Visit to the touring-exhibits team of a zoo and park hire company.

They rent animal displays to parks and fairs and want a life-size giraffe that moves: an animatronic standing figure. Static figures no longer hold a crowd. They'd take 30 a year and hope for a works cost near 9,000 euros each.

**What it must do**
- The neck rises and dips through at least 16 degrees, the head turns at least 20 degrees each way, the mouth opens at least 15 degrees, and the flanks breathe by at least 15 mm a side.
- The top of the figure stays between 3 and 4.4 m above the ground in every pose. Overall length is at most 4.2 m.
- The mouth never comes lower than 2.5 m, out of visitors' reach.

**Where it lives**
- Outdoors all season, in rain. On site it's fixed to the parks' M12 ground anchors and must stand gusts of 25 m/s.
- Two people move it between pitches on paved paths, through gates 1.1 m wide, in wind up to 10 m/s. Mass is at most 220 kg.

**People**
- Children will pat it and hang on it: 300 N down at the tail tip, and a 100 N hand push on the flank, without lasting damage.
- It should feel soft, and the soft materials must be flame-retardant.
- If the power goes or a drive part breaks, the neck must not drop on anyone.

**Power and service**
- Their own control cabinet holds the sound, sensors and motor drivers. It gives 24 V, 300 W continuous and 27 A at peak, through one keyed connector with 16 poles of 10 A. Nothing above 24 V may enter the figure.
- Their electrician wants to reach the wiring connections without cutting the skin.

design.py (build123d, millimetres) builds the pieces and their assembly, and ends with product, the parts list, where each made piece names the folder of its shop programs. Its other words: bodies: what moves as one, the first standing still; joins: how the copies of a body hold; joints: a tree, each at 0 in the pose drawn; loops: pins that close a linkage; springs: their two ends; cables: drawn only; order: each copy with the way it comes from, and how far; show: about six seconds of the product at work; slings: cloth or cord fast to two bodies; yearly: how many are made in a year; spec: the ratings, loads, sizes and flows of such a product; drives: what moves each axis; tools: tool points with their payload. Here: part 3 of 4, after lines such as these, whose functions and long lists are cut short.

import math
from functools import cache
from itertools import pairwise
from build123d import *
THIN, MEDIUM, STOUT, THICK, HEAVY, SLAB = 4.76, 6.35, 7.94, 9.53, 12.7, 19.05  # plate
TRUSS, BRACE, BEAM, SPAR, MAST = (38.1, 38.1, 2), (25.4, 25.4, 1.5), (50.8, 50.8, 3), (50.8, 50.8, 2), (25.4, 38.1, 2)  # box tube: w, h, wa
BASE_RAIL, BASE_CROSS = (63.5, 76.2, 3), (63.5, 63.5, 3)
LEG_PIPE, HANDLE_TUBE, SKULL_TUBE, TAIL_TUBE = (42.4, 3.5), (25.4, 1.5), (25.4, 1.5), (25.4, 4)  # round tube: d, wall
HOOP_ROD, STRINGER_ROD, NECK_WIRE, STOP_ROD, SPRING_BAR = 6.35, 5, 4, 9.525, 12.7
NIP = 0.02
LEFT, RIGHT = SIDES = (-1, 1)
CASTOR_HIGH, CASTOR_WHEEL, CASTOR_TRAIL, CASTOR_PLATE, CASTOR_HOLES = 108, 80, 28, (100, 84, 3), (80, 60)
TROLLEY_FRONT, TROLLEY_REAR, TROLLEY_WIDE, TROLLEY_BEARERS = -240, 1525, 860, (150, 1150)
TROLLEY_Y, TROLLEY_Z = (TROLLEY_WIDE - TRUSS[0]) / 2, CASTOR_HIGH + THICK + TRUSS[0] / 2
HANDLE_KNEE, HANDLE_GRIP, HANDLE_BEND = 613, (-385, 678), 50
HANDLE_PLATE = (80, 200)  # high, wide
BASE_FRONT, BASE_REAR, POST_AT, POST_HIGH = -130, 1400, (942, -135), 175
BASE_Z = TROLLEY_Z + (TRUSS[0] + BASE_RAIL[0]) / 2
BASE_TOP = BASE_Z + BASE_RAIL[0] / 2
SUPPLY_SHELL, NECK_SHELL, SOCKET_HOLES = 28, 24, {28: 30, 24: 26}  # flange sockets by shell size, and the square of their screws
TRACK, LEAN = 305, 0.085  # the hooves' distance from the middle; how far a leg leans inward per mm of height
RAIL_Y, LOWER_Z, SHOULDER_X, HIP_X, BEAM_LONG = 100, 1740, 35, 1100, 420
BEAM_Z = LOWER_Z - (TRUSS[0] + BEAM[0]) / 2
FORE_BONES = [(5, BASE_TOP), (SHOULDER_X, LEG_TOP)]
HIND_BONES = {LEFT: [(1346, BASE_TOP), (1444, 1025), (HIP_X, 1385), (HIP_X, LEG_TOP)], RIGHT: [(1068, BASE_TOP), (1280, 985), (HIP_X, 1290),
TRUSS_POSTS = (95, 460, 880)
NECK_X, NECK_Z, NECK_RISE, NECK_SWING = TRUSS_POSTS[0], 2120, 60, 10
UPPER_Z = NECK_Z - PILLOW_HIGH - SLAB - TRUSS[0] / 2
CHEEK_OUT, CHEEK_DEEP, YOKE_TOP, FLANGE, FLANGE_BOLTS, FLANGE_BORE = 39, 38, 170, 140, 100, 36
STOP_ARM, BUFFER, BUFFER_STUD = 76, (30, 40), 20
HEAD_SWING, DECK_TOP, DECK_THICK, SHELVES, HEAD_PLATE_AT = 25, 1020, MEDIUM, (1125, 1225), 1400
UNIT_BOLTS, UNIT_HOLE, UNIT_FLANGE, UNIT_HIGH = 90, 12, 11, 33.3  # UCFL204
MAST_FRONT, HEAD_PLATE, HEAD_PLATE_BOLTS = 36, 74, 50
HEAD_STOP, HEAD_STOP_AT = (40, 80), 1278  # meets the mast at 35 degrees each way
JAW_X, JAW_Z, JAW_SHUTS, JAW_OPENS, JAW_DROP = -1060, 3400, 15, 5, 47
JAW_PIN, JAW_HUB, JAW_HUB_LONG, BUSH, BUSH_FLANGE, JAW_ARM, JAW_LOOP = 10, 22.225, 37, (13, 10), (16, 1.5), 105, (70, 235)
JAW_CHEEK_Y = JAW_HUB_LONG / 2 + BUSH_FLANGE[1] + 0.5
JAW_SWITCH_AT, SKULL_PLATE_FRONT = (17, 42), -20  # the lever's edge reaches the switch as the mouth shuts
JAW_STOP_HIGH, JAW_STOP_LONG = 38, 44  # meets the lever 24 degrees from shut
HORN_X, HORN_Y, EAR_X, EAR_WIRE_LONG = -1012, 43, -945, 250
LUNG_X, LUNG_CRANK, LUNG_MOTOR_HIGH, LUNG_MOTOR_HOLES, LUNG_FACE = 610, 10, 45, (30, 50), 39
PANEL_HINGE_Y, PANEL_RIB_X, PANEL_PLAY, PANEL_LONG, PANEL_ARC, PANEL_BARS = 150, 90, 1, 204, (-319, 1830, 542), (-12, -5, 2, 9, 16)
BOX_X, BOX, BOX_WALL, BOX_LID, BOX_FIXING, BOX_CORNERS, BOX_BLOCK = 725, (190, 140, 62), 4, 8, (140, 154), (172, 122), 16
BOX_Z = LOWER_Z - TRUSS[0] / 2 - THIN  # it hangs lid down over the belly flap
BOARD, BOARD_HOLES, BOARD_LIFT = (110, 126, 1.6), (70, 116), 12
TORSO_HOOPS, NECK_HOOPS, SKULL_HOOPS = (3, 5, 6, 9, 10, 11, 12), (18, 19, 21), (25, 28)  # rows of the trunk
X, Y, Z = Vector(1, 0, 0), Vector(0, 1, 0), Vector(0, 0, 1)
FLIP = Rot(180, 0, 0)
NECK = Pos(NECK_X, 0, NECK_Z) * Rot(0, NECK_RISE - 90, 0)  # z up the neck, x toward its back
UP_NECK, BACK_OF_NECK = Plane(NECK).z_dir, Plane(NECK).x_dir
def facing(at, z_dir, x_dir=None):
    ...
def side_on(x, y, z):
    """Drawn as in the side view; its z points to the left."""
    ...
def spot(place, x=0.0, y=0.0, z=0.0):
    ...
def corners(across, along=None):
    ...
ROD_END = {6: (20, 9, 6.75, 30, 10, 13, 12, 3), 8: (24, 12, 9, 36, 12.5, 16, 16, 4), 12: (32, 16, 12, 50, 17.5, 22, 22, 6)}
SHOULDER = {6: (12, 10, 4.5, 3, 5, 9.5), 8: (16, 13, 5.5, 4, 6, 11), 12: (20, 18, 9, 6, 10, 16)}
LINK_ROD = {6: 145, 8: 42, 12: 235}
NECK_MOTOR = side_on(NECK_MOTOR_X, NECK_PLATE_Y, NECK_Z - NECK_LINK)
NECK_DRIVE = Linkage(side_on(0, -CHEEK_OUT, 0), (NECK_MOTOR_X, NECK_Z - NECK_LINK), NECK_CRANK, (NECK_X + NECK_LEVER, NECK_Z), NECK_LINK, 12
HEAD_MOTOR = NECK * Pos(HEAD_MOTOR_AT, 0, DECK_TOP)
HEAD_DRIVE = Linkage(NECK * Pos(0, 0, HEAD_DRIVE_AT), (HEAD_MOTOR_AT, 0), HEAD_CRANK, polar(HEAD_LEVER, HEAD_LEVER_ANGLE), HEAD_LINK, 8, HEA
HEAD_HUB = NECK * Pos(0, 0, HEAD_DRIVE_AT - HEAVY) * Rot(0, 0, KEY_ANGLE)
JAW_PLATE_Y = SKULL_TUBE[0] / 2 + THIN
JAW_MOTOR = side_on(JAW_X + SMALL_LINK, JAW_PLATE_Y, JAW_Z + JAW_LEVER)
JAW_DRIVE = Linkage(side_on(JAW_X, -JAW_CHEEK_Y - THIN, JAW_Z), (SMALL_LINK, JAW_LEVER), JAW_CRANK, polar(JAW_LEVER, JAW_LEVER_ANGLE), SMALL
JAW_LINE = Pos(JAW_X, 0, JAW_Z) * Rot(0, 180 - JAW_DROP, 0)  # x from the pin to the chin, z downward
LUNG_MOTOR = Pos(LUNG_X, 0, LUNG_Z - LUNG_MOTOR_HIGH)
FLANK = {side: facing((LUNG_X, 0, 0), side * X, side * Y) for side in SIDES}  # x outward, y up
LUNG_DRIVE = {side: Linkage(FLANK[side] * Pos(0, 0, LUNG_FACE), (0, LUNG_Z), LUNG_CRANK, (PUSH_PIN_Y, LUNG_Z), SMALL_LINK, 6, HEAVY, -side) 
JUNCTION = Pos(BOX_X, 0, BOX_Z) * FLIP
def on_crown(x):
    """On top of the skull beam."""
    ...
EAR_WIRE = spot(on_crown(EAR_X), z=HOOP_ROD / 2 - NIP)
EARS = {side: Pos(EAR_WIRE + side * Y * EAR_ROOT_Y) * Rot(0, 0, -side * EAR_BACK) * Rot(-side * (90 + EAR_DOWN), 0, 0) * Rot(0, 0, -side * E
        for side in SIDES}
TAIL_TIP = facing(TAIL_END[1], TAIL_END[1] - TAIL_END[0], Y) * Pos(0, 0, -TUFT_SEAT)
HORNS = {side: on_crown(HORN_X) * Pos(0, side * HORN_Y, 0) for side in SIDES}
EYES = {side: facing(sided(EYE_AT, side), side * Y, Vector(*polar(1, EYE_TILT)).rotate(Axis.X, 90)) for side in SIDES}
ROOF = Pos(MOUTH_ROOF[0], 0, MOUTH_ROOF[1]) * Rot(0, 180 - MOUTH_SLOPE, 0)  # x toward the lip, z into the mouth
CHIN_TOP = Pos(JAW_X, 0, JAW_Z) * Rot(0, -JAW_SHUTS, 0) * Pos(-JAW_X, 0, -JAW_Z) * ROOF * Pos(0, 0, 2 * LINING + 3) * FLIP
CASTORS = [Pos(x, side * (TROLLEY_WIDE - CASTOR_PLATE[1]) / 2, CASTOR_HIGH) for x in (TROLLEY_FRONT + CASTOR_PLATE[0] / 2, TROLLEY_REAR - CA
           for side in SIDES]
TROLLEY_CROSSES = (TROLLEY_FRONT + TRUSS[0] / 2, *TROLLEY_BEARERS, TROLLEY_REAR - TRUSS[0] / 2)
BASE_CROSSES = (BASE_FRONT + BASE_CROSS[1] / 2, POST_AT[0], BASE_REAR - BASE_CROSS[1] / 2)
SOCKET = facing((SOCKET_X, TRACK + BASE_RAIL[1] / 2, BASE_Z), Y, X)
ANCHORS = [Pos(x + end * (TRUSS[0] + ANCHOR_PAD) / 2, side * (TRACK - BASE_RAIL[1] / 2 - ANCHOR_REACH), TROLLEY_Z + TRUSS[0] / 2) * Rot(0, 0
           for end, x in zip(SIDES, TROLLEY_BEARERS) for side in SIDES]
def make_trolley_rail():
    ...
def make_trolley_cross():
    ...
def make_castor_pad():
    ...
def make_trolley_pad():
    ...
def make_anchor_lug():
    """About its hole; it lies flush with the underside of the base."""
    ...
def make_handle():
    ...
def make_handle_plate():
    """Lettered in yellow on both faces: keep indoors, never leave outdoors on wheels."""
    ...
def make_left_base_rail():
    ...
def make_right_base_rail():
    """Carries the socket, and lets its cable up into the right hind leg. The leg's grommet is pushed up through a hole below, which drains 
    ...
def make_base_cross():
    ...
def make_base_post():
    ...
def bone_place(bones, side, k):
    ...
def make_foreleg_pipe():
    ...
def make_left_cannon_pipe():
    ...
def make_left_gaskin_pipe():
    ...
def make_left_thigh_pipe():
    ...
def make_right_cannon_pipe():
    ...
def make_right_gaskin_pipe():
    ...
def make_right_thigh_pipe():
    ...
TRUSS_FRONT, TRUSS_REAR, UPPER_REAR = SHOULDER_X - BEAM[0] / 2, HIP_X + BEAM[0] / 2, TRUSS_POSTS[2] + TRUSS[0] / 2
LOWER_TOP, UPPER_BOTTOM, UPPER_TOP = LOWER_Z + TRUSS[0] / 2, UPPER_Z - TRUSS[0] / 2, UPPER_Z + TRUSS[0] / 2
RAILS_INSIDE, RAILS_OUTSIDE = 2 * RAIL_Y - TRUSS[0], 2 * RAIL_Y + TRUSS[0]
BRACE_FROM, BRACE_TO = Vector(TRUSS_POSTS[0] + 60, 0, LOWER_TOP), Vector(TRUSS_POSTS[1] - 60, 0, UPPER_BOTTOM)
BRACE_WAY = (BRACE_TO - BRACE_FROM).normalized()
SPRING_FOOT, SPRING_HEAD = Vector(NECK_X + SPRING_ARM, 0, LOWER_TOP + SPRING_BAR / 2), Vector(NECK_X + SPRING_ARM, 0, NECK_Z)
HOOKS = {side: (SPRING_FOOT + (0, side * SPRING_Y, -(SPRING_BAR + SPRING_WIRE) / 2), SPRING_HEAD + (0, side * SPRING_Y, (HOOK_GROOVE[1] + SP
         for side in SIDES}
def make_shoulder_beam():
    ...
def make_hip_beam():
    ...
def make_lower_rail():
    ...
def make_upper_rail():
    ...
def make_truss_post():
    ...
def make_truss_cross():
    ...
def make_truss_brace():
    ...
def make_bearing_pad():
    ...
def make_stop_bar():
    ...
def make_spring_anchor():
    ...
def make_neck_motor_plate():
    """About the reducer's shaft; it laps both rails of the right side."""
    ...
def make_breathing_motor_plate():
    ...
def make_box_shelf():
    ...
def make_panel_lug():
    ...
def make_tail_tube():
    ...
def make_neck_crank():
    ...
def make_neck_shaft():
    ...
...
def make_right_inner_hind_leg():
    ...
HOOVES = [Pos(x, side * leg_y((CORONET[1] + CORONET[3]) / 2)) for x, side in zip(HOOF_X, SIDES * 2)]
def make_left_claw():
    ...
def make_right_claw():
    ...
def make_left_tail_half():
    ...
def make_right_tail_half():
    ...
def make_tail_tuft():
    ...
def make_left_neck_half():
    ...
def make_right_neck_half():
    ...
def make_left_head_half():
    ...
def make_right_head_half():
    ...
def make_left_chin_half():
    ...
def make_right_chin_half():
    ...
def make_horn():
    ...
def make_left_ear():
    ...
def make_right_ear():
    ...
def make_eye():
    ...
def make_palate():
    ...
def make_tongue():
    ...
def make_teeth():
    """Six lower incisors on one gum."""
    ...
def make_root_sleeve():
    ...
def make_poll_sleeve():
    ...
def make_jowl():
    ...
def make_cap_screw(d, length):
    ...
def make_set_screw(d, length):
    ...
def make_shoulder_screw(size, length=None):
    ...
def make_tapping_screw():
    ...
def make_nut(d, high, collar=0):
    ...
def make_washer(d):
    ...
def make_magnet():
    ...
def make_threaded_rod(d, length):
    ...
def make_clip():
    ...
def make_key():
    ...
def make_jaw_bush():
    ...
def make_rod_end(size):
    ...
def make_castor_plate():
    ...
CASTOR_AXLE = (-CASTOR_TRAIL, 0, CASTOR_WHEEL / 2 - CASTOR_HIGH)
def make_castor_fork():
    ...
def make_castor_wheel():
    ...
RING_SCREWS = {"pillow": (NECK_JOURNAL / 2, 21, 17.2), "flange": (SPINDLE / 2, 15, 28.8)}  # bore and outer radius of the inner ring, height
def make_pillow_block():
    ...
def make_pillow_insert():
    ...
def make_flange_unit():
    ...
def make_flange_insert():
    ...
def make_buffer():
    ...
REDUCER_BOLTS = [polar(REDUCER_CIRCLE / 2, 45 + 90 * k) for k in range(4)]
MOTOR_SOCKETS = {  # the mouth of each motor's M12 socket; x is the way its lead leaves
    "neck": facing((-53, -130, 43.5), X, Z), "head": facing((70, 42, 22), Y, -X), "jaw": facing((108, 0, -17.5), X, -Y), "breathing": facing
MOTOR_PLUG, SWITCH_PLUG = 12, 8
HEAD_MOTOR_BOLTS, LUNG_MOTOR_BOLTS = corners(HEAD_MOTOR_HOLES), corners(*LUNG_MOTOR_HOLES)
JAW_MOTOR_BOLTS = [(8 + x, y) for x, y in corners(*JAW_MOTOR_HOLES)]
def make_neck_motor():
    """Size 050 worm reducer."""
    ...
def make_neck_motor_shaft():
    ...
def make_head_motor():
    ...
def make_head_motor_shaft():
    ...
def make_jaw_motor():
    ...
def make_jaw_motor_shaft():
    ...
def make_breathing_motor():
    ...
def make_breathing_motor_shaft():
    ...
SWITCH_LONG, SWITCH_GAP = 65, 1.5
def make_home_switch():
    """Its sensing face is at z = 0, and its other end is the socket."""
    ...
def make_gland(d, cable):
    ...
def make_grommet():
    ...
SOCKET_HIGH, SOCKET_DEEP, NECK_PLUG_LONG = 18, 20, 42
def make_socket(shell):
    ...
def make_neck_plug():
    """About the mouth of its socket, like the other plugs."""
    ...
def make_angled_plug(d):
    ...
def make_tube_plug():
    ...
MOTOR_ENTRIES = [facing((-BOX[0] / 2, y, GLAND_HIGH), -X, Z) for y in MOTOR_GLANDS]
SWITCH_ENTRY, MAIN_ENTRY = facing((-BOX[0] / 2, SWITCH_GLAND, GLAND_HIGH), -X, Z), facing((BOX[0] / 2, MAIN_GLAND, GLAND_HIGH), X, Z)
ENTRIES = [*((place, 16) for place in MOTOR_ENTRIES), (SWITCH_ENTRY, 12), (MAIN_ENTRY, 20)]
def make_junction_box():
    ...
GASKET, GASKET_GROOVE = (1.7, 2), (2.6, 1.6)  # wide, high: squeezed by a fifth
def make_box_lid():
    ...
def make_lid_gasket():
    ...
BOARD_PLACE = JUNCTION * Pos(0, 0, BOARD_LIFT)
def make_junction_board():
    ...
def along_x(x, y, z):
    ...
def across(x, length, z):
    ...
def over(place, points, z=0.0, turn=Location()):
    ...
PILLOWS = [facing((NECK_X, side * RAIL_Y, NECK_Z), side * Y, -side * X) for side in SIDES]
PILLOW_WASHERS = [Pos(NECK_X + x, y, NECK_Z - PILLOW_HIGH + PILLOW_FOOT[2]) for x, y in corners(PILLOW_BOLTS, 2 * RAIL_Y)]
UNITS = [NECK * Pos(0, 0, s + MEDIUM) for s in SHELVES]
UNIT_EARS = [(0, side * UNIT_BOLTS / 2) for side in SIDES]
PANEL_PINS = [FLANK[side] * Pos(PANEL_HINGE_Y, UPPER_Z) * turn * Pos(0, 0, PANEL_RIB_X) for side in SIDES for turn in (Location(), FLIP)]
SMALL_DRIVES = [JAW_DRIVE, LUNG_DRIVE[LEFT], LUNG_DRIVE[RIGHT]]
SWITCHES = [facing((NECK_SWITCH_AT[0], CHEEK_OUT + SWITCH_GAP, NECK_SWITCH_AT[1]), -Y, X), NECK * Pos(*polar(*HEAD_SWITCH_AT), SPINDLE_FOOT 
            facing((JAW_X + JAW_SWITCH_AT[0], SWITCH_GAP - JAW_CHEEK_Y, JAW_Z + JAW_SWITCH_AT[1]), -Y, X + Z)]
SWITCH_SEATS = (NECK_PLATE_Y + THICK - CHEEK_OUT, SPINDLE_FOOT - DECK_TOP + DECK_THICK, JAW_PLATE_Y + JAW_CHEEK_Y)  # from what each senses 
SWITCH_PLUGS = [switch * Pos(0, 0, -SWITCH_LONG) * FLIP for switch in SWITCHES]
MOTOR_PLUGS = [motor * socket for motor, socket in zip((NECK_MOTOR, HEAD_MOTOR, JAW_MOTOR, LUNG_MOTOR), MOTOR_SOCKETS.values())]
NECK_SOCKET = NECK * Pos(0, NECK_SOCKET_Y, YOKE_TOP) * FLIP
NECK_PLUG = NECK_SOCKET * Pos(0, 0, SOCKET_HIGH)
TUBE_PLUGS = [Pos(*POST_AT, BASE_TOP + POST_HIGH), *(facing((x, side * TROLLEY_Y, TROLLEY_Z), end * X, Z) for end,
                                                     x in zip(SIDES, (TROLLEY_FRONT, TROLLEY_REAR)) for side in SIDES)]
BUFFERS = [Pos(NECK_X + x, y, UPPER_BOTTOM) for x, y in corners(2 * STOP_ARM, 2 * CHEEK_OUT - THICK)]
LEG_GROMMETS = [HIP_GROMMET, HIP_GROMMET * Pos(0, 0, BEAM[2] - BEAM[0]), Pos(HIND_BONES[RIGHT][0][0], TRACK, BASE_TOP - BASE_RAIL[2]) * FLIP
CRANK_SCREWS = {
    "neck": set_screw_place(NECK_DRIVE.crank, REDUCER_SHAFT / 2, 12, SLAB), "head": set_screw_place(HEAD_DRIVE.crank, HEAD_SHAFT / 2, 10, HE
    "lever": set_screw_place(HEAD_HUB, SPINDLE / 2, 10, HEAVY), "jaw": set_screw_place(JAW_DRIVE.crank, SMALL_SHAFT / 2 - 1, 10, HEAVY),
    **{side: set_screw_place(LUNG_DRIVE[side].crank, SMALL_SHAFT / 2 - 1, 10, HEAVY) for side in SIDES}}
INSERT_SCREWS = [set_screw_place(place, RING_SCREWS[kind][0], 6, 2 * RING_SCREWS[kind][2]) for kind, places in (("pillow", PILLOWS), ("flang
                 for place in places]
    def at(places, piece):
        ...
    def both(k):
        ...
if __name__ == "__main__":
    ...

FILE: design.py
    def either_side(name):
        return [Pos(0, side * STRINGERS[name][1], 0) for side in SIDES]

    assembly = Compound(children=[
        *at([along_x(TROLLEY_FRONT, side * TROLLEY_Y, TROLLEY_Z) for side in SIDES], make_trolley_rail()),  # Trolley rail
        *at([across(x, 2 * TROLLEY_Y - TRUSS[0], TROLLEY_Z) for x in TROLLEY_CROSSES], make_trolley_cross()),  # Trolley cross
        *at(CASTORS, make_castor_pad()),  # Castor pad
        *at([anchor * Pos(0, 0, -HEAVY) for anchor in ANCHORS], make_trolley_pad()),  # Trolley pad
        make_handle(),  # Handle-1
        along_x(HANDLE_GRIP[0] - THIN / 2, 0, HANDLE_GRIP[1] - (HANDLE_TUBE[0] + HANDLE_PLATE[0]) / 2 + NIP) * make_handle_plate(),  # Handle plate-1
        *at(CASTORS, make_castor_plate()),  # Castor plate
        *at(CASTORS, make_castor_fork()),  # Castor fork
        *at([castor * facing(CASTOR_AXLE, Y) for castor in CASTORS], make_castor_wheel()),  # Castor wheel
        *at([p for castor in CASTORS for p in over(castor, corners(*CASTOR_HOLES), -CASTOR_PLATE[2], FLIP)], make_cap_screw(8, 12)),  # Castor screw
        along_x(BASE_FRONT, -TRACK, BASE_Z) * make_left_base_rail(),  # Left base rail-1
        along_x(BASE_FRONT, TRACK, BASE_Z) * make_right_base_rail(),  # Right base rail-1
        *at([across(x, 2 * TRACK - BASE_RAIL[1], BASE_Z) for x in BASE_CROSSES], make_base_cross()),  # Base cross
        Pos(*POST_AT, BASE_TOP) * make_base_post(),  # Base post-1
        *at(ANCHORS, make_anchor_lug()),  # Anchor lug
        *at([anchor * Pos(0, 0, THICK) for anchor in ANCHORS], make_washer(12)),  # Anchor washer
        *at([anchor * Pos(0, 0, THICK + 2.5) for anchor in ANCHORS], make_cap_screw(12, 25)),  # Anchor screw
        *at(TUBE_PLUGS, make_tube_plug()),  # Tube plug
        SOCKET * make_socket(SUPPLY_SHELL),  # Supply socket-1
        *at([*over(SOCKET, corners(SOCKET_HOLES[SUPPLY_SHELL]), 3), *over(NECK_SOCKET, corners(SOCKET_HOLES[NECK_SHELL]), 3)], make_cap_screw(3, 6)),  # Socket screw

        *at([bone_place(FORE_BONES, side, 0) for side in SIDES], make_foreleg_pipe()),  # Foreleg pipe
        bone_place(HIND_BONES[LEFT], LEFT, 0) * make_left_cannon_pipe(),  # Left cannon pipe-1
        bone_place(HIND_BONES[LEFT], LEFT, 1) * make_left_gaskin_pipe(),  # Left gaskin pipe-1
        bone_place(HIND_BONES[LEFT], LEFT, 2) * make_left_thigh_pipe(),  # Left thigh pipe-1
        bone_place(HIND_BONES[RIGHT], RIGHT, 0) * make_right_cannon_pipe(),  # Right cannon pipe-1
        bone_place(HIND_BONES[RIGHT], RIGHT, 1) * make_right_gaskin_pipe(),  # Right gaskin pipe-1
        bone_place(HIND_BONES[RIGHT], RIGHT, 2) * make_right_thigh_pipe(),  # Right thigh pipe-1
        across(SHOULDER_X, BEAM_LONG, BEAM_Z) * make_shoulder_beam(),  # Shoulder beam-1
        across(HIP_X, BEAM_LONG, BEAM_Z) * make_hip_beam(),  # Hip beam-1
        *at([along_x(TRUSS_FRONT, side * RAIL_Y, LOWER_Z) for side in SIDES], make_lower_rail()),  # Lower rail
        *at([along_x(0, side * RAIL_Y, UPPER_Z) for side in SIDES], make_upper_rail()),  # Upper rail
        *at([Pos(x, side * RAIL_Y, LOWER_TOP) for x in TRUSS_POSTS for side in SIDES], make_truss_post()),  # Truss post
        *at([across(x, RAILS_INSIDE, z) for x, z in ((TRUSS_POSTS[1], LOWER_Z), (TRUSS_POSTS[2], LOWER_Z), (TRUSS_POSTS[2], UPPER_Z))], make_truss_cross()),  # Truss cross
        *at([facing(BRACE_FROM + Y * side * RAIL_Y, BRACE_WAY, BRACE_WAY.cross(Y)) for side in SIDES], make_truss_brace()),  # Truss brace
        *at([Pos(NECK_X, side * RAIL_Y, UPPER_TOP) for side in SIDES], make_bearing_pad()),  # Bearing pad
        *at([Pos(NECK_X + end * STOP_ARM, 0, UPPER_BOTTOM - THICK) for end in SIDES], make_stop_bar()),  # Stop bar
        across(SPRING_FOOT.X, RAILS_OUTSIDE - 10, SPRING_FOOT.Z) * make_spring_anchor(),  # Spring anchor-1
        NECK_MOTOR * Pos(0, 0, -THICK) * make_neck_motor_plate(),  # Neck motor plate-1
        Pos(LUNG_X, 0, LOWER_TOP) * make_breathing_motor_plate(),  # Breathing motor plate-1
        Pos(BOX_X, 0, BOX_Z) * make_box_shelf(),  # Box shelf-1
        *at([pin * Pos(0, 0, -STOUT) for pin in PANEL_PINS], make_panel_lug()),  # Panel lug
        make_tail_tube(),  # Tail tube-1
        *at(stay_places(0), make_short_stay()),  # Short stay
        *at(stay_places(1), make_middle_stay()),  # Middle stay
        *at(stay_places(2), make_long_stay()),  # Long stay
        *at(both(TORSO_HOOPS[0]), make_rump_hoop()),  # Rump hoop
        *at(both(TORSO_HOOPS[1]), make_hip_hoop()),  # Hip hoop
        *at(both(TORSO_HOOPS[2]), make_loin_hoop()),  # Loin hoop
        *at(both(TORSO_HOOPS[3]), make_rib_hoop()),  # Rib hoop
        *at(both(TORSO_HOOPS[4]), make_girth_hoop()),  # Girth hoop
        *at(both(TORSO_HOOPS[5]), make_withers_hoop()),  # Withers hoop
        *at(both(TORSO_HOOPS[6]), make_chest_hoop()),  # Chest hoop
        *at(either_side("Back stringer"), make_back_stringer()),  # Back stringer
        *at(either_side("Loin stringer"), make_loin_stringer()),  # Loin stringer
        *at(either_side("Breast stringer"), make_breast_stringer()),  # Breast stringer
        *at(either_side("Groin stringer"), make_groin_stringer()),  # Groin stringer
        *at(either_side("Paunch stringer"), make_paunch_stringer()),  # Paunch stringer
        *at(FLAP_TABS, make_flap_tab()),  # Flap tab

        NECK_MOTOR * make_neck_motor(),  # Neck motor-1
        NECK_DRIVE.crank * make_neck_motor_shaft(),  # Neck motor shaft-1
        *at(over(NECK_MOTOR, REDUCER_BOLTS, -THICK, FLIP), make_cap_screw(8, 20)),  # Neck motor screw
        NECK_DRIVE.crank * make_neck_crank(),  # Neck crank-1
        CRANK_SCREWS["neck"] * make_set_screw(8, 12),  # Neck crank screw, thread lock-1
        *at([pin * Pos(0, 0, 0.05) for pin in NECK_DRIVE.pins], make_neck_link_spacer()),  # Neck link spacer
        *at(NECK_DRIVE.pins, make_shoulder_screw(12)),  # Neck link pin
        NECK_DRIVE.pins[1] * Pos(0, 0, -THICK) * FLIP * make_nut(10, 5),  # Neck pin nut-1
        *at(NECK_DRIVE.ends, make_rod_end(12)),  # Neck rod end
        *at(NECK_DRIVE.nuts, make_nut(12, ROD_END[12][7])),  # Neck link nut
        NECK_DRIVE.rod * make_threaded_rod(12, LINK_ROD[12]),  # Neck link rod-1
        *at(PILLOWS, make_pillow_block()),  # Pillow block
        *at(PILLOWS, make_pillow_insert()),  # Pillow insert
        *at(PILLOW_WASHERS, make_washer(14)),  # Pillow washer
        *at([washer * Pos(0, 0, 2.5) for washer in PILLOW_WASHERS], make_cap_screw(14, 35)),  # Pillow screw
        *at(BUFFERS, make_buffer()),  # Neck buffer
        *at([buffer * Pos(0, 0, -THICK) * FLIP for buffer in BUFFERS], make_nut(8, 6.8, 2.4)),  # Buffer nut
        side_on(NECK_X, 0, NECK_Z) * make_neck_shaft(),  # Neck shaft-1
        *at([side_on(NECK_X, y, NECK_Z) for y in (THICK - CHEEK_OUT, CHEEK_OUT)], make_yoke_cheek()),  # Yoke cheek
        side_on(*SPRING_HEAD) * make_spring_pin(),  # Spring pin-1
        *at([Pos(HOOKS[side][0]) for side in SIDES], make_balance_spring()),  # Balance spring
        NECK * Pos(0, 0, YOKE_TOP - HEAVY) * make_yoke_flange(),  # Yoke flange-1

        NECK * Pos(0, 0, YOKE_TOP) * make_spar_foot(),  # Spar foot-1
        *at(over(NECK, corners(FLANGE_BOLTS), SPAR_FROM), make_cap_screw(12, 20)),  # Spar screw, thread lock
        NECK * Pos(0, 0, SPAR_FROM) * make_neck_spar(),  # Neck spar-1
        NECK * Pos(0, 0, DECK_TOP - DECK_THICK) * make_motor_deck(),  # Motor deck-1
        NECK * Pos(MAST_FRONT + MAST[0] / 2, 0, DECK_TOP) * make_head_mast(),  # Head mast-1
        *at([NECK * Pos(0, 0, s) for s in SHELVES], make_bearing_shelf()),  # Bearing shelf
        *at([NECK * side_on(SPAR[0] / 2, (side * MAST[1] + THIN) / 2, DECK_TOP - DECK_THICK) for side in SIDES], make_mast_gusset()),  # Mast gusset
        wire_stay_place(0) * make_wire_stay_a(),  # Wire stay A-1
        wire_stay_place(1) * make_wire_stay_b(),  # Wire stay B-1
        wire_stay_place(2) * make_wire_stay_c(),  # Wire stay C-1
        *at(both(NECK_HOOPS[0]), make_neck_hoop_a()),  # Neck hoop A
        *at(both(NECK_HOOPS[1]), make_neck_hoop_b()),  # Neck hoop B
        *at(both(NECK_HOOPS[2]), make_neck_hoop_c()),  # Neck hoop C
        *at(either_side("Nape stringer"), make_nape_stringer()),  # Nape stringer
        *at(either_side("Throat stringer"), make_throat_stringer()),  # Throat stringer
        *at(UNITS, make_flange_unit()),  # Flange unit
        *at(UNITS, make_flange_insert()),  # Flange insert
        *at(INSERT_SCREWS, make_set_screw(6, 6)),  # Insert screw
        *at([p for unit in UNITS for p in over(unit, UNIT_EARS, UNIT_FLANGE)], make_cap_screw(10, 30)),  # Flange unit screw
        *at([p for unit in UNITS for p in over(unit, UNIT_EARS, -MEDIUM, FLIP)], make_nut(10, 8.4, 3)),  # Flange unit nut
        HEAD_HUB * make_head_spindle(),  # Head spindle-1
        HEAD_HUB * facing((KEY_SEAT, 0, KEY_START + KEY_LONG / 2), X, Z) * make_key(),  # Spindle key-1
        NECK * Pos(0, 0, HEAD_PLATE_AT - THICK) * make_spindle_flange(),  # Spindle flange-1
        NECK * Pos(0, 0, HEAD_STOP_AT) * make_head_stop(),  # Head stop-1
        HEAD_HUB * make_head_lever(),  # Head lever-1
        HEAD_MOTOR * make_head_motor(),  # Head motor-1
        HEAD_DRIVE.crank * make_head_motor_shaft(),  # Head motor shaft-1
        *at(over(HEAD_MOTOR, HEAD_MOTOR_BOLTS, -DECK_THICK, FLIP), make_cap_screw(5, 14)),  # Head motor screw
        HEAD_DRIVE.crank * make_head_crank(),  # Head crank-1
        *at([CRANK_SCREWS[hub] for hub in ("head", "lever", "jaw", LEFT, RIGHT)], make_set_screw(5, 10)),  # Hub screw, thread lock
        *at([pin * Pos(0, 0, 0.05) for pin in HEAD_DRIVE.pins], make_head_link_spacer()),  # Head link spacer
        *at(HEAD_DRIVE.pins, make_shoulder_screw(8)),  # Head link pin
        *at(HEAD_DRIVE.ends, make_rod_end(8)),  # Head rod end
        *at(HEAD_DRIVE.nuts, make_nut(8, ROD_END[8][7])),  # Head link nut
        HEAD_DRIVE.rod * make_threaded_rod(8, LINK_ROD[8]),  # Head link rod-1

        NECK * Pos(0, 0, HEAD_PLATE_AT) * make_skull_foot(),  # Skull foot-1
        *at(over(NECK, corners(HEAD_PLATE_BOLTS), HEAD_PLATE_AT + THIN), make_cap_screw(8, 16)),  # Skull screw, thread lock
        make_skull_beam(),  # Skull beam-1
        side_on(JAW_X, JAW_PLATE_Y, JAW_Z) * make_skull_plate(),  # Skull plate-1
        side_on(JAW_X, 0, JAW_Z) * make_jaw_hub(),  # Jaw hub-1
        side_on(JAW_X + SKULL_PLATE_FRONT - STOP_ROD / 2 + NIP, JAW_PLATE_Y, JAW_Z + JAW_STOP_HIGH) * make_jaw_stop(),  # Jaw stop-1
        on_crown(HORN_X) * make_horn_bar(),  # Horn bar-1
        *at([HORNS[side] * Pos(0, 0, 117) for side in SIDES], make_threaded_rod(6, 120)),  # Horn rod
        facing(EAR_WIRE - Y * EAR_WIRE_LONG / 2, Y) * make_ear_wire(),  # Ear wire-1
        wire_stay_place(3) * make_wire_stay_d(),  # Wire stay D-1
        wire_stay_place(4) * make_wire_stay_e(),  # Wire stay E-1
        *at(both(SKULL_HOOPS[0]), make_skull_hoop_a()),  # Skull hoop A
        *at(both(SKULL_HOOPS[1]), make_skull_hoop_b()),  # Skull hoop B
        *at([facing((JAW_X, side * JAW_HUB_LONG / 2, JAW_Z), side * Y) for side in SIDES], make_jaw_bush()),  # Jaw bush
        side_on(JAW_X, 0, JAW_Z) * make_jaw_pin(),  # Jaw pin-1
        *at([facing((JAW_X, side * (JAW_CHEEK_Y + THIN + 0.15), JAW_Z), side * Y, X) for side in SIDES], make_clip()),  # Jaw clip
        side_on(JAW_X, -JAW_CHEEK_Y, JAW_Z) * make_jaw_lever(),  # Jaw lever-1
        side_on(JAW_X, JAW_CHEEK_Y + THIN, JAW_Z) * make_jaw_cheek(),  # Jaw cheek-1
        JAW_LINE * make_jaw_loop(),  # Jaw loop-1
        JAW_MOTOR * make_jaw_motor(),  # Jaw motor-1
        JAW_DRIVE.crank * make_jaw_motor_shaft(),  # Jaw motor shaft-1
        *at(over(JAW_MOTOR, JAW_MOTOR_BOLTS, THIN), make_cap_screw(4, 12)),  # Jaw motor screw
        JAW_DRIVE.crank * make_jaw_crank(),  # Jaw crank-1

        LUNG_MOTOR * make_breathing_motor(),  # Breathing motor-1
        LUNG_DRIVE[LEFT].crank * make_breathing_motor_shaft(),  # Breathing motor shaft-1
        *at(over(LUNG_MOTOR, LUNG_MOTOR_BOLTS, -THIN, FLIP), make_cap_screw(6, 16)),  # Breathing motor screw
        *at([LUNG_DRIVE[side].crank for side in SIDES], make_breathing_crank()),  # Breathing crank
        *at([FLANK[side] * Pos(0, 0, z) for side in SIDES for z in (PANEL_RIB_X + PANEL_PLAY, -PANEL_RIB_X - PANEL_PLAY - THIN)], make_hinge_rib()),  # Hinge rib
        *at([FLANK[side] * Pos(0, 0, LUNG_FACE - THIN) for side in SIDES], make_push_rib()),  # Push rib
        *at([FLANK[side] * Pos(*on_panel(a)) * Rot(0, 0, a) for side in SIDES for a in PANEL_BARS], make_panel_bar()),  # Panel bar
        *at(PANEL_PINS, make_shoulder_screw(8, 10)),  # Panel pin

        *at([pin * Pos(0, 0, 0.05) for drive in SMALL_DRIVES for pin in drive.pins], make_small_link_spacer()),  # Small link spacer
        *at([pin for drive in SMALL_DRIVES for pin in drive.pins], make_shoulder_screw(6)),  # Small link pin
        *at([drive.pins[1] * Pos(0, 0, -THIN) * FLIP for drive in SMALL_DRIVES], make_nut(5, 4.7)),  # Small pin nut
        *at([end for drive in SMALL_DRIVES for end in drive.ends], make_rod_end(6)),  # Small rod end
        *at([nut for drive in SMALL_DRIVES for nut in drive.nuts], make_nut(6, ROD_END[6][7])),  # Small link nut
        *at([drive.rod for drive in SMALL_DRIVES], make_threaded_rod(6, LINK_ROD[6])),  # Small link rod

        *at(SWITCHES, make_home_switch()),  # Home switch
        *at([switch * Pos(0, 0, SWITCH_GAP - seat) * FLIP for switch, seat in zip(SWITCHES, SWITCH_SEATS)], make_nut(8, 4)),  # Switch nut
        *at(SWITCH_PLUGS, make_angled_plug(SWITCH_PLUG)),  # Switch plug
        *at(MOTOR_PLUGS, make_angled_plug(MOTOR_PLUG)),  # Motor plug
        NECK_SOCKET * make_socket(NECK_SHELL),  # Neck socket-1
        NECK_PLUG * make_neck_plug(),  # Neck plug-1
        JUNCTION * make_junction_box(),  # Junction box-1
        *at(over(JUNCTION, corners(*BOX_FIXING), BOX_WALL), make_cap_screw(4, 8)),  # Box screw
        BOARD_PLACE * make_junction_board(),  # Junction board-1
        *at(over(BOARD_PLACE, corners(*BOARD_HOLES), BOARD[2]), make_tapping_screw()),  # Board screw
        *at([JUNCTION * entry for entry in MOTOR_ENTRIES], make_gland(16, 8)),  # Motor gland
        JUNCTION * SWITCH_ENTRY * make_gland(12, 4),  # Switch gland-1
        JUNCTION * MAIN_ENTRY * make_gland(20, 12),  # Main gland-1
        JUNCTION * Pos(0, 0, BOX[2] + GASKET_GROOVE[1] - GASKET[1]) * make_lid_gasket(),  # Lid gasket-1
        JUNCTION * Pos(0, 0, BOX[2]) * make_box_lid(),  # Box lid-1
        *at(over(JUNCTION, corners(*BOX_CORNERS), BOX[2] + BOX_LID), make_cap_screw(4, 16)),  # Lid screw
        *at(LEG_GROMMETS, make_grommet()),  # Leg grommet

        make_left_flank(),  # Left flank-1
        make_right_flank(),  # Right flank-1
        make_left_shoulder(),  # Left shoulder-1
        make_right_shoulder(),  # Right shoulder-1
        make_belly(),  # Belly-1
        make_belly_flap(),  # Belly flap-1
        *at(FLAP_TABS, make_magnet()),  # Flap magnet
        make_left_inner_foreleg(),  # Left inner foreleg-1
        make_right_inner_foreleg(),  # Right inner foreleg-1
        make_left_inner_hind_leg(),  # Left inner hind leg-1
        make_right_inner_hind_leg(),  # Right inner hind leg-1
        *at(HOOVES, make_left_claw()),  # Left claw
        *at(HOOVES, make_right_claw()),  # Right claw
        make_left_tail_half(),  # Left tail half-1
        make_right_tail_half(),  # Right tail half-1
        TAIL_TIP * make_tail_tuft(),  # Tail tuft-1
        NECK * make_root_sleeve(),  # Root sleeve-1
        make_left_neck_half(),  # Left neck half-1
        make_right_neck_half(),  # Right neck half-1
        NECK * make_poll_sleeve(),  # Poll sleeve-1
        make_left_head_half(),  # Left head half-1
        make_right_head_half(),  # Right head half-1
        ROOF * make_jowl(),  # Jowl-1
        make_left_chin_half(),  # Left chin half-1
        make_right_chin_half(),  # Right chin half-1
        *at(HORNS.values(), make_horn()),  # Horn
        EARS[LEFT] * make_left_ear(),  # Left ear-1
        EARS[RIGHT] * make_right_ear(),  # Right ear-1
        *at(EYES.values(), make_eye()),  # Eye
        ROOF * make_palate(),  # Palate-1
        CHIN_TOP * make_tongue(),  # Tongue-1
        CHIN_TOP * Pos(86, 0) * make_teeth(),  # Teeth-1
    ])


# ---------------------------------------------------------------- the product
def copies(name, *numbers):
    """copies("Pin", 3) is Pin-1 to Pin-3; copies("Pin", 3, 4) is Pin-3 and Pin-4."""
    return [f"{name}-{n}" for n in range(numbers[0] if len(numbers) > 1 else 1, numbers[-1] + 1)]


def ones(*names):
    return [f"{name}-1" for name in names]


def made(names, material, finish, **more):
    return {name: {"folder": name.lower().replace(" ", "_"), "material": material, "finish": finish, **more} for name in names}


def thread(d, pitch, start, end, male=False):
    return {"male": male, "d": d, "pitch": pitch, "from": list(start), "to": list(end)}


def bought(name, material, finish, grams, threads=()):
    return {"bought": name, "material": material, "finish": finish, "grams": grams, **({"threads": list(threads)} if threads else {})}


PITCH = {3: 0.5, 4: 0.7, 5: 0.8, 6: 1, 8: 1.25, 10: 1.5, 12: 1.75, 14: 2}


def tapped(points, d, deep):
    return [thread(d, PITCH[d], (x, y, 0), (x, y, deep)) for x, y in points]


def rod_end(size, grams):
    reach, deep = ROD_END[size][3], ROD_END[size][6]
    return bought(f"rod end ISO 12240-4 K, bore {size}, female M{size}", "steel", "zinc steel", grams,
                  [thread(size, PITCH[size], (reach, 0, 0), (reach - deep, 0, 0))])


def shoulder_screw(size, grams, length=None):
    d, tail = SHOULDER[size][4:]
    return bought(f"shoulder screw ISO 7379 {size} x {length or SHOULDER[size][0]}, thread lock", "steel", "blackened steel", grams,
                  [thread(d, PITCH[d], (0, 0, 0), (0, 0, -tail), True)])


def ring_thread(kind):
    bore, outer, z = RING_SCREWS[kind]
    return [thread(6, PITCH[6], (-outer, 0, z), (-bore, 0, z))]


def gland(d, grams):
    return bought(f"cable gland M{d} x 1.5 IP68", "PA6", "grey plastic", grams, [thread(d, 1.5, (0, 0, 0), (0, 0, -8), True)])


def socket_thread(place, d, pitch, long, male=True):
    """Back from the mouth of a socket."""
    return thread(d, pitch, place.position, spot(place, z=-long), male)


def motor(name, finish, grams, socket, screws):
    return bought(name, "aluminium", finish, grams, [*screws, socket_thread(MOTOR_SOCKETS[socket], MOTOR_PLUG, 1, 10)])


def angled_plug(name, d, grams):
    return bought(name, "PA6", "black plastic", grams, [socket_thread(Location(), d, 1, 0.6 * d, False)])


# The glued figure is covered with stretch fabric and brushed with silicone, unbroken but for the edge of the belly flap.
HIDE, FRAME_PAINT = "#c8874a paint", "#3b3d3e paint"
HIND_PIPES = {side: [f"{word} {part} pipe" for part in ("cannon", "gaskin", "thigh")] for side, word in zip(SIDES, ("Left", "Right"))}
HOOP_NAMES = [f"{word} hoop" for word in ("Rump", "Hip", "Loin", "Rib", "Girth", "Withers", "Chest")]
NECK_HOOP_NAMES, SKULL_HOOP_NAMES = [f"Neck hoop {c}" for c in "ABC"], [f"Skull hoop {c}" for c in "AB"]
HOOP_OF = dict(zip(TORSO_HOOPS + NECK_HOOPS + SKULL_HOOPS, HOOP_NAMES + NECK_HOOP_NAMES + SKULL_HOOP_NAMES))
STAY_NAMES, WIRE_STAY_NAMES = ["Short stay", "Middle stay", "Long stay"], [f"Wire stay {c}" for c in "ABCDE"]
INNER_LEGS = {side: [f"{word} inner foreleg", f"{word} inner hind leg"] for side, word in zip(SIDES, ("Left", "Right"))}
NECK_MOTOR_NAME = "24 V 120 W 3000 rpm DC gear motor, self-locking double worm reducer 500:1, thermal cut-out, EMC filter, M12 socket, IP54"
HEAD_MOTOR_NAME = "24 V 40 W 3000 rpm DC gear motor, self-locking worm and spur gearbox 300:1, thermal cut-out, EMC filter, M12 socket, IP54"
JAW_MOTOR_NAME = "24 V 20 W 3000 rpm DC gear motor, self-locking worm and spur gearbox 100:1, thermal cut-out, EMC filter, M12 socket, IP54"
LUNG_MOTOR_NAME = "24 V 30 W 3000 rpm DC gear motor, self-locking worm and spur gearbox 250:1, double shaft, thermal cut-out, EMC filter, M12 socket, IP54"
HUB_SCREW, CRANK_SCREW = "Hub screw, thread lock", "Neck crank screw, thread lock"  # the other screws in metal get thread lock too
CASTOR_NAME = "braked swivel castor 80 mm, 150 kg, plate 100 x 84"

PIECES = {
    **made(["Trolley rail", "Trolley cross", "Castor pad", "Trolley pad", "Handle", "Handle plate", "Left base rail", "Right base rail", "Base cross", "Base post",
            "Anchor lug", "Foreleg pipe",
            *HIND_PIPES[LEFT], *HIND_PIPES[RIGHT],
            "Shoulder beam", "Hip beam", "Lower rail", "Upper rail", "Truss post", "Truss cross", "Truss brace", "Bearing pad", "Stop bar", "Spring anchor",
            "Neck motor plate",
            "Breathing motor plate", "Box shelf", "Flap tab", "Panel lug", *STAY_NAMES, *WIRE_STAY_NAMES, *HOOP_OF.values(), *STRINGERS,
            "Yoke cheek", "Spring pin", "Yoke flange", "Spar foot", "Neck spar", "Motor deck", "Head mast", "Mast gusset", "Bearing shelf", "Spindle flange",
            "Head stop", "Jaw stop", "Skull foot", "Skull beam", "Skull plate",
            "Jaw hub", "Horn bar", "Ear wire", "Jaw lever", "Jaw cheek", "Jaw loop", "Hinge rib", "Push rib", "Panel bar"], "mild steel S235", FRAME_PAINT),
    **made(["Neck shaft", "Head spindle", "Tail tube"], "structural steel S355", FRAME_PAINT),
    **made(["Neck crank", "Head crank", "Head lever", "Jaw crank", "Breathing crank"], "structural steel S355", "zinc steel"),
    **made(["Neck link spacer", "Head link spacer", "Small link spacer", "Jaw pin"], "stainless steel 303", "stainless steel"),
    **made(["Balance spring"], "spring steel", "zinc steel"),
    **made(["Left flank", "Right flank", "Left shoulder", "Right shoulder", "Belly", "Belly flap", *INNER_LEGS[LEFT], *INNER_LEGS[RIGHT], "Left tail half",
            "Right tail half", "Left neck half", "Right neck half",
            "Left head half", "Right head half", "Left chin half", "Right chin half", "Horn"], "foam", HIDE),
    **made(["Root sleeve", "Poll sleeve"], "fabric", HIDE), **made(["Jowl"], "fabric", HIDE, inside="#241416 paint"),
    **made(["Left ear", "Right ear"], "foam", HIDE, inside="#26201b paint"),
    **made(["Left claw", "Right claw"], "foam", "#d2b688 paint"),
    **made(["Tail tuft"], "foam", "#17130f paint"),
    **made(["Palate"], "foam", "#241416 paint"),
    **made(["Tongue"], "foam", "#3d2028 paint"),
    **made(["Eye"], "resin", "#1a120c plastic"),
    **made(["Teeth"], "resin", "#efe8d6 plastic"),
    **made(["Junction board"], "FR4", "green"),
    "Castor plate": bought(CASTOR_NAME, "steel", "#3b3d3e paint", 260), "Castor fork": bought(CASTOR_NAME, "steel", "#3b3d3e paint", 420),
    "Castor wheel": bought(CASTOR_NAME, "PA6", "black plastic", 220),
    "Tube plug": bought("ribbed tube plug 38 x 38", "HDPE", "black plastic", 10),
    "Supply socket": bought("keyed flange socket, shell 28, 16 poles of 10 A, IP67", "zinc", "nickel", 75),
    "Neck socket": bought("keyed flange socket, shell 24, 10 poles of 10 A, IP67", "zinc", "nickel", 60, [socket_thread(Pos(0, 0, SOCKET_HIGH), NECK_SHELL, 1.5, 12)]),
    "Neck plug": bought("keyed cable plug, shell 24, 10 poles of 10 A, IP67", "zinc", "nickel", 70, [socket_thread(Location(), NECK_SHELL, 1.5, 9, False)]),
    "Motor plug": angled_plug("angled cable plug M12, L-coded, 16 A, IP67", MOTOR_PLUG, 25),
    "Switch plug": angled_plug("angled cable plug M8, 3 poles, keyed, IP67", SWITCH_PLUG, 8),
    "Flap magnet": bought("ferrite pot magnet 20 x 6, 30 N", "steel", "zinc steel", 10),
    "Neck motor": motor(NECK_MOTOR_NAME, "#3f6fa8 paint", 6900, "neck", tapped(REDUCER_BOLTS, 8, 14)),
    "Neck motor shaft": bought(NECK_MOTOR_NAME, "steel", "steel", 600),
    "Head motor": motor(HEAD_MOTOR_NAME, "aluminium", 1150, "head", tapped(HEAD_MOTOR_BOLTS, 5, 10)),
    "Head motor shaft": bought(HEAD_MOTOR_NAME, "steel", "steel", 50),
    "Jaw motor": motor(JAW_MOTOR_NAME, "aluminium", 480, "jaw", tapped(JAW_MOTOR_BOLTS, 4, -10)),
    "Jaw motor shaft": bought(JAW_MOTOR_NAME, "steel", "steel", 40),
    "Breathing motor": motor(LUNG_MOTOR_NAME, "aluminium", 1250, "breathing", tapped(LUNG_MOTOR_BOLTS, 6, 12)),
    "Breathing motor shaft": bought(LUNG_MOTOR_NAME, "steel", "steel", 50),
    "Pillow block": bought("sealed pillow block bearing UCP206", "cast iron", "#2f6b4a paint", 1050),
    "Pillow insert": bought("sealed pillow block bearing UCP206", "steel", "steel", 200, ring_thread("pillow")),
    "Flange unit": bought("sealed flange bearing UCFL204", "cast iron", "#2f6b4a paint", 380),
    "Flange insert": bought("sealed flange bearing UCFL204", "steel", "steel", 90, ring_thread("flange")),
    "Jaw bush": bought("sintered bronze flanged bush 10 x 13 x 10", "bronze", "bronze", 6),
    "Neck buffer": bought("rubber buffer 30 x 40 with stud M8 x 20", "rubber", "black rubber", 50,
                          [thread(8, PITCH[8], (0, 0, 0), (0, 0, -BUFFER_STUD), True)]),
    "Neck rod end": rod_end(12, 115), "Head rod end": rod_end(8, 45), "Small rod end": rod_end(6, 25),
    "Neck link pin": shoulder_screw(12, 42), "Head link pin": shoulder_screw(8, 14), "Small link pin": shoulder_screw(6, 7),
    "Panel pin": shoulder_screw(8, 11, 10),
    "Spindle key": bought("parallel key DIN 6885 A 6 x 6 x 14", "steel", "steel", 4),
    "Home switch": bought("inductive proximity home switch M8 x 1, range 4 mm, PNP, 24 V, M8 socket, IP67", "stainless steel", "nickel", 20,
                          [thread(8, 1, (0, 0, 0), (0, 0, -SWITCH_LONG), True)]),
    "Junction box": bought("junction box 190 x 140, IP65, with threaded entries", "ABS", "light grey plastic", 290,
                           [*(thread(d, 1.5, place.position, spot(place, z=-BOX_WALL)) for place, d in ENTRIES),
                            *(thread(4, PITCH[4], (x, y, BOX[2]), (x, y, BOX[2] - 12)) for x, y in corners(*BOX_CORNERS))]),
    "Box lid": bought("lid 190 x 140, IP65", "ABS", "light grey plastic", 100), "Lid gasket": bought("lid gasket 1.7 x 2, EPDM", "rubber", "black rubber", 3),
    "Motor gland": gland(16, 8), "Switch gland": gland(12, 4), "Main gland": gland(20, 12),
    "Leg grommet": bought("rubber grommet, hole 25, wall 3", "rubber", "black rubber", 3),
    **{name: {"bought": size} for name, size in {
        "Castor screw": "ISO4762 M8x12", "Socket screw": "ISO4762 M3x6", "Neck motor screw": "ISO4762 M8x20", CRANK_SCREW: "ISO4026 M8x12",
        "Anchor screw": "ISO4762 M12x25", "Anchor washer": "ISO7089 M12", "Neck link nut": "ISO4035 M12",
        "Neck link rod": f"ROD M12x{LINK_ROD[12]}", "Neck pin nut": "ISO4035 M10", "Buffer nut": "ISO7040 M8", "Pillow washer": "ISO7089 M14",
        "Pillow screw": "ISO4762 M14x35", "Spar screw, thread lock": "ISO4762 M12x20", "Insert screw": "ISO4026 M6x6",
        "Flange unit screw": "ISO4762 M10x30", "Flange unit nut": "ISO7040 M10", "Head motor screw": "ISO4762 M5x14", HUB_SCREW: "ISO4026 M5x10",
        "Head link nut": "ISO4035 M8",
        "Head link rod": f"ROD M8x{LINK_ROD[8]}", "Skull screw, thread lock": "ISO4762 M8x16", "Horn rod": "ROD M6x120", "Jaw clip": "DIN6799 8",
        "Jaw motor screw": "ISO4762 M4x12",
        "Breathing motor screw": "ISO4762 M6x16", "Small pin nut": "ISO4032 M5", "Small link nut": "ISO4035 M6", "Small link rod": f"ROD M6x{LINK_ROD[6]}",
        "Switch nut": "ISO4035 M8x1", "Box screw": "ISO4762 M4x8",
        "Board screw": "TAPPING 2.9x9.5", "Lid screw": "ISO4762 M4x16"}.items()}}


def link(size, n=0):
    """The copies of the n-th link rod of a size, and the pins and spacers at its crank and lever."""
    two = (2 * n + 1, 2 * n + 2)
    return {"rod": [f"{size} link rod-{n + 1}"], "nuts": copies(f"{size} link nut", *two), "ends": copies(f"{size} rod end", *two),
            "pins": copies(f"{size} link pin", *two), "spacers": copies(f"{size} link spacer", *two)}


LINKS = {"neck": link("Neck"), "head": link("Head"), "jaw": link("Small"), "left flank": link("Small", 1), "right flank": link("Small", 2)}
DRIVES = {"neck": NECK_DRIVE, "head": HEAD_DRIVE, "jaw": JAW_DRIVE, "left flank": LUNG_DRIVE[LEFT], "right flank": LUNG_DRIVE[RIGHT]}
CRANK_OF = {"neck": "neck crank", "head": "head crank", "jaw": "jaw crank", "left flank": "breathing crank", "right flank": "breathing crank"}
PANELS = {"left flank": 0, "right flank": 1}
PANEL_RIBS = {name: [*copies("Hinge rib", 2 * n + 1, 2 * n + 2), f"Push rib-{n + 1}"] for name, n in PANELS.items()}
PANEL_RODS = {name: copies("Panel bar", 5 * n + 1, 5 * n + 5) for name, n in PANELS.items()}
WIRE_STAY_OF = dict(zip(NECK_HOOPS + SKULL_HOOPS, ones(*WIRE_STAY_NAMES)))
TORSO_STAYS = [(f"{name}-{2 * n + side}", row, side) for name, rows in zip(STAY_NAMES, STAY_ROWS) for n, row in enumerate(rows) for side in (1, 2)]


def fittings(name, end):
    return [LINKS[name]["pins"][end], LINKS[name]["spacers"][end]]


def cage(hoops):
    return [copy for k in hoops for copy in (*copies(HOOP_OF[k], 2), WIRE_STAY_OF[k])]


BODIES = {
    "frame": [],
    **{f"castor {n}": [f"Castor fork-{n}"] for n in range(1, 5)}, **{f"wheel {n}": [f"Castor wheel-{n}"] for n in range(1, 5)},
    "neck crank": [*ones("Neck motor shaft", "Neck crank", CRANK_SCREW), *fittings("neck", 0)],
    "neck": [*ones("Neck shaft", "Spring pin", "Yoke flange", "Spar foot", "Neck spar", "Motor deck", "Head mast", "Head motor", "Neck socket",
                   "Neck plug", "Neck pin nut", "Left neck half", "Right neck half", "Poll sleeve"),
             *(c for name in ("Yoke cheek", "Pillow insert", "Insert screw", "Mast gusset", "Bearing shelf", "Flange unit", "Nape stringer", "Throat stringer")
               for c in copies(name, 2)),
             *(c for name in ("Spar screw, thread lock", "Flange unit screw", "Flange unit nut", "Head motor screw") for c in copies(name, 4)),
             *cage(NECK_HOOPS), *copies("Socket screw", 5, 8), "Home switch-2", "Switch nut-2", "Switch plug-2", "Motor plug-2", *fittings("neck", 1)],
    "head crank": [*ones("Head motor shaft", "Head crank", HUB_SCREW), *fittings("head", 0)],
    "head": [*ones("Head spindle", "Spindle key", "Spindle flange", "Head stop", "Jaw stop", "Head lever", "Skull foot", "Skull beam", "Skull plate", "Jaw hub",
                   "Horn bar", "Ear wire", "Jaw motor",
                   "Left head half", "Right head half", "Left ear", "Right ear", "Palate", "Jowl"),
             *(c for name in ("Flange insert", "Horn rod", "Horn", "Jaw bush", "Eye") for c in copies(name, 2)), *copies("Insert screw", 3, 4),
             *copies("Skull screw, thread lock", 4), *copies("Jaw motor screw", 4),
             *cage(SKULL_HOOPS), f"{HUB_SCREW}-2", "Home switch-3", "Switch nut-3", "Switch plug-3", "Motor plug-3", *fittings("head", 1)],
    "jaw crank": [*ones("Jaw motor shaft", "Jaw crank"), f"{HUB_SCREW}-3", *fittings("jaw", 0)],
    "jaw": [*ones("Jaw lever", "Jaw cheek", "Jaw loop", "Jaw pin", "Left chin half", "Right chin half", "Tongue", "Teeth", "Small pin nut"),
            *copies("Jaw clip", 2), *fittings("jaw", 1)],
    "breathing crank": ["Breathing motor shaft-1", *copies("Breathing crank", 2), *copies(HUB_SCREW, 4, 5), *fittings("left flank", 0),
                        *fittings("right flank", 0)],
    **{name: [*PANEL_RIBS[name], *PANEL_RODS[name], *fittings(name, 1), f"Small pin nut-{n + 2}"] for name, n in PANELS.items()},
    **{f"{name} rod": [*parts["rod"], *parts["nuts"], *parts["ends"]] for name, parts in LINKS.items()}}


def all_to_all(first, second, how="weld"):
    return [[a, b, how] for a in first for b in second]


def in_pairs(first, second, how="weld"):
    return [[a, b, how] for a, b in zip(first, second)]


def in_a_row(names, how="weld"):
    return [[a, b, how] for a, b in pairwise(names)]


BASE_RAILS, FLANKS, SHOULDERS = (ones(f"Left {part}", f"Right {part}") for part in ("base rail", "flank", "shoulder"))
BEAMS = ones("Shoulder beam", "Hip beam")
LOWER_RAILS, UPPER_RAILS = copies("Lower rail", 2), copies("Upper rail", 2)
NECK_HALVES, HEAD_HALVES, CHIN_HALVES, TAIL_HALVES = (ones(f"Left {part} half", f"Right {part} half") for part in ("neck", "head", "chin", "tail"))
BEDDED = [  # the left and right foam, and the rods that it is glued to
    (FLANKS, [*HOOP_NAMES[:5], "Back stringer"]), (SHOULDERS, HOOP_NAMES[5:]),
    (["Belly-1"] * 2, [*HOOP_NAMES, "Breast stringer", "Groin stringer", "Paunch stringer"]),
    (NECK_HALVES, NECK_HOOP_NAMES), (HEAD_HALVES, SKULL_HOOP_NAMES)]
JOINS = [  # welds are MIG fillets; rod on rod is tacked; foam is laid in contact adhesive
    *all_to_all(copies("Trolley rail", 2), [*copies("Trolley cross", 4), "Handle-1"]), *in_pairs(copies("Castor pad", 4), copies("Trolley rail", 2) * 2),
    *all_to_all(["Trolley cross-2"], copies("Trolley pad", 2)), *all_to_all(["Trolley cross-3"], copies("Trolley pad", 3, 4)),
    *in_pairs(copies("Anchor lug", 4), BASE_RAILS * 2),
    *all_to_all(BASE_RAILS, copies("Base cross", 3)), ["Base post-1", "Base cross-2", "weld"], ["Handle plate-1", "Handle-1", "weld"],
    *in_pairs(copies("Tube plug", 5), ["Base post-1", *copies("Trolley rail", 2) * 2], "press"),
    *(j for n, side in enumerate(SIDES) for j in (*in_a_row([BASE_RAILS[n], f"Foreleg pipe-{n + 1}", BEAMS[0]]),
                                                  *in_a_row([BASE_RAILS[n], *ones(*HIND_PIPES[side]), BEAMS[1]]))),
    *all_to_all(LOWER_RAILS, [*BEAMS, *copies("Truss cross", 2), *ones("Spring anchor", "Breathing motor plate", "Box shelf")]),
    *all_to_all(UPPER_RAILS, ["Truss cross-3", *copies("Stop bar", 2)]),
    *(j for rails in (LOWER_RAILS, UPPER_RAILS) for j in in_pairs([*copies("Truss post", 6), *copies("Truss brace", 2)], rails * 4)),
    *in_pairs(copies("Bearing pad", 2), UPPER_RAILS), *all_to_all(["Flap tab-1"], copies("Rib hoop", 2)), *all_to_all(["Flap tab-2"], copies("Loin hoop", 2)),
    *all_to_all(["Neck motor plate-1"], [LOWER_RAILS[1], UPPER_RAILS[1]]), *all_to_all(["Tail tube-1"], [BEAMS[1], "Truss cross-2"]),
    *all_to_all(copies("Panel lug", 2), UPPER_RAILS[:1]), *all_to_all(copies("Panel lug", 3, 4), UPPER_RAILS[1:]),
    *(j for name in PANELS for j in all_to_all(PANEL_RIBS[name], PANEL_RODS[name])),
    *(j for copy, row, side in TORSO_STAYS for j in all_to_all([copy],
            [f"{HOOP_OF[row[0]]}-{side}", f"{'Lower' if row in LOWER_STAYS else 'Upper'} rail-{side}"])),
    *(j for name in HOOP_OF.values() for j in in_a_row(copies(name, 2))),
    *(j for name, (hoops, *_) in STRINGERS.items() for k in hoops if k in HOOP_OF for j in in_pairs(copies(name, 2), copies(HOOP_OF[k], 2))),
    *(j for (k, copy), bearer in zip(WIRE_STAY_OF.items(), ones("Neck spar", "Neck spar", "Head mast", "Skull beam", "Skull beam"))
      for j in all_to_all([copy], [bearer, *copies(HOOP_OF[k], 2)])),
    *all_to_all(copies("Yoke cheek", 2), ones("Neck shaft", "Spring pin", "Yoke flange")), *in_a_row(ones("Spar foot", "Neck spar", "Motor deck", "Head mast")),
    *all_to_all(["Head mast-1"], copies("Bearing shelf", 2)), *all_to_all(copies("Mast gusset", 2), ones("Neck spar", "Motor deck")),
    *in_a_row(ones("Head stop", "Head spindle", "Spindle flange")), *in_a_row(ones("Skull foot", "Skull beam", "Skull plate", "Jaw hub")),
    ["Horn bar-1", "Skull beam-1", "weld"], *all_to_all(["Skull plate-1"], ones("Ear wire", "Jaw stop")),
    *all_to_all(["Jaw loop-1"], ones("Jaw lever", "Jaw cheek")), *all_to_all(["Jaw hub-1"], copies("Jaw bush", 2), "press"),
    *(j for halves in (FLANKS, SHOULDERS, NECK_HALVES, HEAD_HALVES, CHIN_HALVES, TAIL_HALVES) for j in in_a_row(halves, "glue")),
    *(j for shells, rods in BEDDED for rod in rods for j in in_pairs(shells, copies(rod, 2), "glue")),
    *all_to_all(["Root sleeve-1"], SHOULDERS + NECK_HALVES, "glue"), *all_to_all(["Poll sleeve-1"], NECK_HALVES + HEAD_HALVES, "glue"),
    *all_to_all(["Jowl-1"], HEAD_HALVES + CHIN_HALVES, "glue"), *all_to_all(["Belly-1"], FLANKS + SHOULDERS, "glue"),
    *all_to_all(["Belly flap-1"], copies("Flap magnet", 2), "glue"), *in_pairs(copies("Flap magnet", 2), copies("Flap tab", 2), "magnet"),
    *(j for n, side in enumerate(SIDES) for j in all_to_all([FLANKS[n]], ones(INNER_LEGS[side][1], *HIND_PIPES[side]), "glue")),
    *(j for n, side in enumerate(SIDES) for j in all_to_all([SHOULDERS[n]], [FLANKS[n], *ones(INNER_LEGS[side][0]), f"Foreleg pipe-{n + 1}"], "glue")),
    *in_pairs(copies("Left claw", 4), copies("Right claw", 4), "glue"), *in_pairs([*copies("Left claw", 4), *copies("Right claw", 4)], BASE_RAILS * 4, "glue"),
    *all_to_all(["Tail tube-1"], [*TAIL_HALVES, "Tail tuft-1"], "glue"),
    *all_to_all(HEAD_HALVES, ones("Skull beam", "Ear wire", "Palate"), "glue"),
    *in_pairs([*copies("Horn", 2), *ones("Left ear", "Right ear"), *copies("Eye", 2)], HEAD_HALVES * 3, "glue"),
    *all_to_all(CHIN_HALVES, ones("Jaw loop", "Tongue", "Teeth"), "glue")]


def hinge(name, on, place, axis, span=None, **more):
    return {"name": name, "type": "hinge", "on": on, "moves": name, "at": list(place.position), "axis": list(axis), **({"range": span} if span else {}), **more}


PANEL_SWING = [-0.1, 5]
JOINTS = [
    hinge("neck", "frame", NECK, -Y, [-NECK_SWING, NECK_SWING]),
    hinge("head", "neck", UNITS[1], UP_NECK, [-HEAD_SWING, HEAD_SWING]),
    hinge("jaw", "head", JAW_LINE, -Y, [-JAW_SHUTS, JAW_OPENS]),
    *(hinge(name, "frame", FLANK[side] * Pos(PANEL_HINGE_Y, UPPER_Z), side * X, PANEL_SWING) for name, side in zip(PANELS, SIDES)),
    *(hinge(CRANK_OF[name], on, DRIVES[name].crank, DRIVES[name].axis) for name,
      on in (("neck", "frame"), ("head", "neck"), ("jaw", "head"), ("left flank", "frame"))),
    *(hinge(f"{name} rod", CRANK_OF[name], drive.ends[0], drive.axis) for name, drive in DRIVES.items()),
    *(hinge(f"castor {n}", "frame", castor, Z) for n, castor in enumerate(CASTORS, 1)),
    *(hinge(f"wheel {n}", f"castor {n}", castor * Pos(*CASTOR_AXLE), Y) for n, castor in enumerate(CASTORS, 1))]


def put(names, way, travel):
    return {"put": [names] if isinstance(names, str) else list(names), "from": list(way), "travel": travel}


def lead(names, *moves):
    return {"put": [names] if isinstance(names, str) else list(names), "path": [list(move) for move in moves]}


def each_side(names, travel):
    """Odd copies come from the left, even ones from the right."""
    return [put(names[0::2], -Y, travel), put(names[1::2], Y, travel)]


def drive_in(name, place, travel=30):
    return put(name, Plane(place).z_dir, travel)


def link_steps(name, *moves):
    parts, drive = LINKS[name], DRIVES[name]
    rod = [{"put": parts["rod"]}, *(put(copy, -Plane(end).x_dir, 40) for copies_ in (parts["nuts"], parts["ends"]) for copy, end in zip(copies_, drive.ends))]
    return [put(parts["spacers"], drive.axis, 10), {"group": f"{name} link", "steps": rod}, lead(f"@{name} link", *moves),
            put(parts["pins"], drive.axis, drive.pin_travel)]


def hoop_steps(hoops, travel):
    return each_side([copy for k in hoops for copy in copies(HOOP_OF[k], 2)], travel)


def sensor_steps(n, travel):
    return [put(f"{name}-{n}", -Plane(SWITCHES[n - 1]).z_dir, way) for name, way in (("Home switch", travel), ("Switch nut", travel - 20))]


ORDER = [  # each weldment is finished and painted bare; the drives go in through the gaps of its cage, and come out the same way
    {"put": ["Trolley rail-1"]}, put(copies("Trolley cross", 4), Y, 50), put("Trolley rail-2", Y, 50),
    put([*copies("Castor pad", 4), *copies("Trolley pad", 4)], -Z, 40), put("Handle-1", Z, 50), put("Handle plate-1", -Z, 30),
    *(put([f"Castor {part}-{n}" for part in ("plate", "fork", "wheel")], -Z, 40) for n in range(1, 5)), put(copies("Castor screw", 16), -Z, 20),
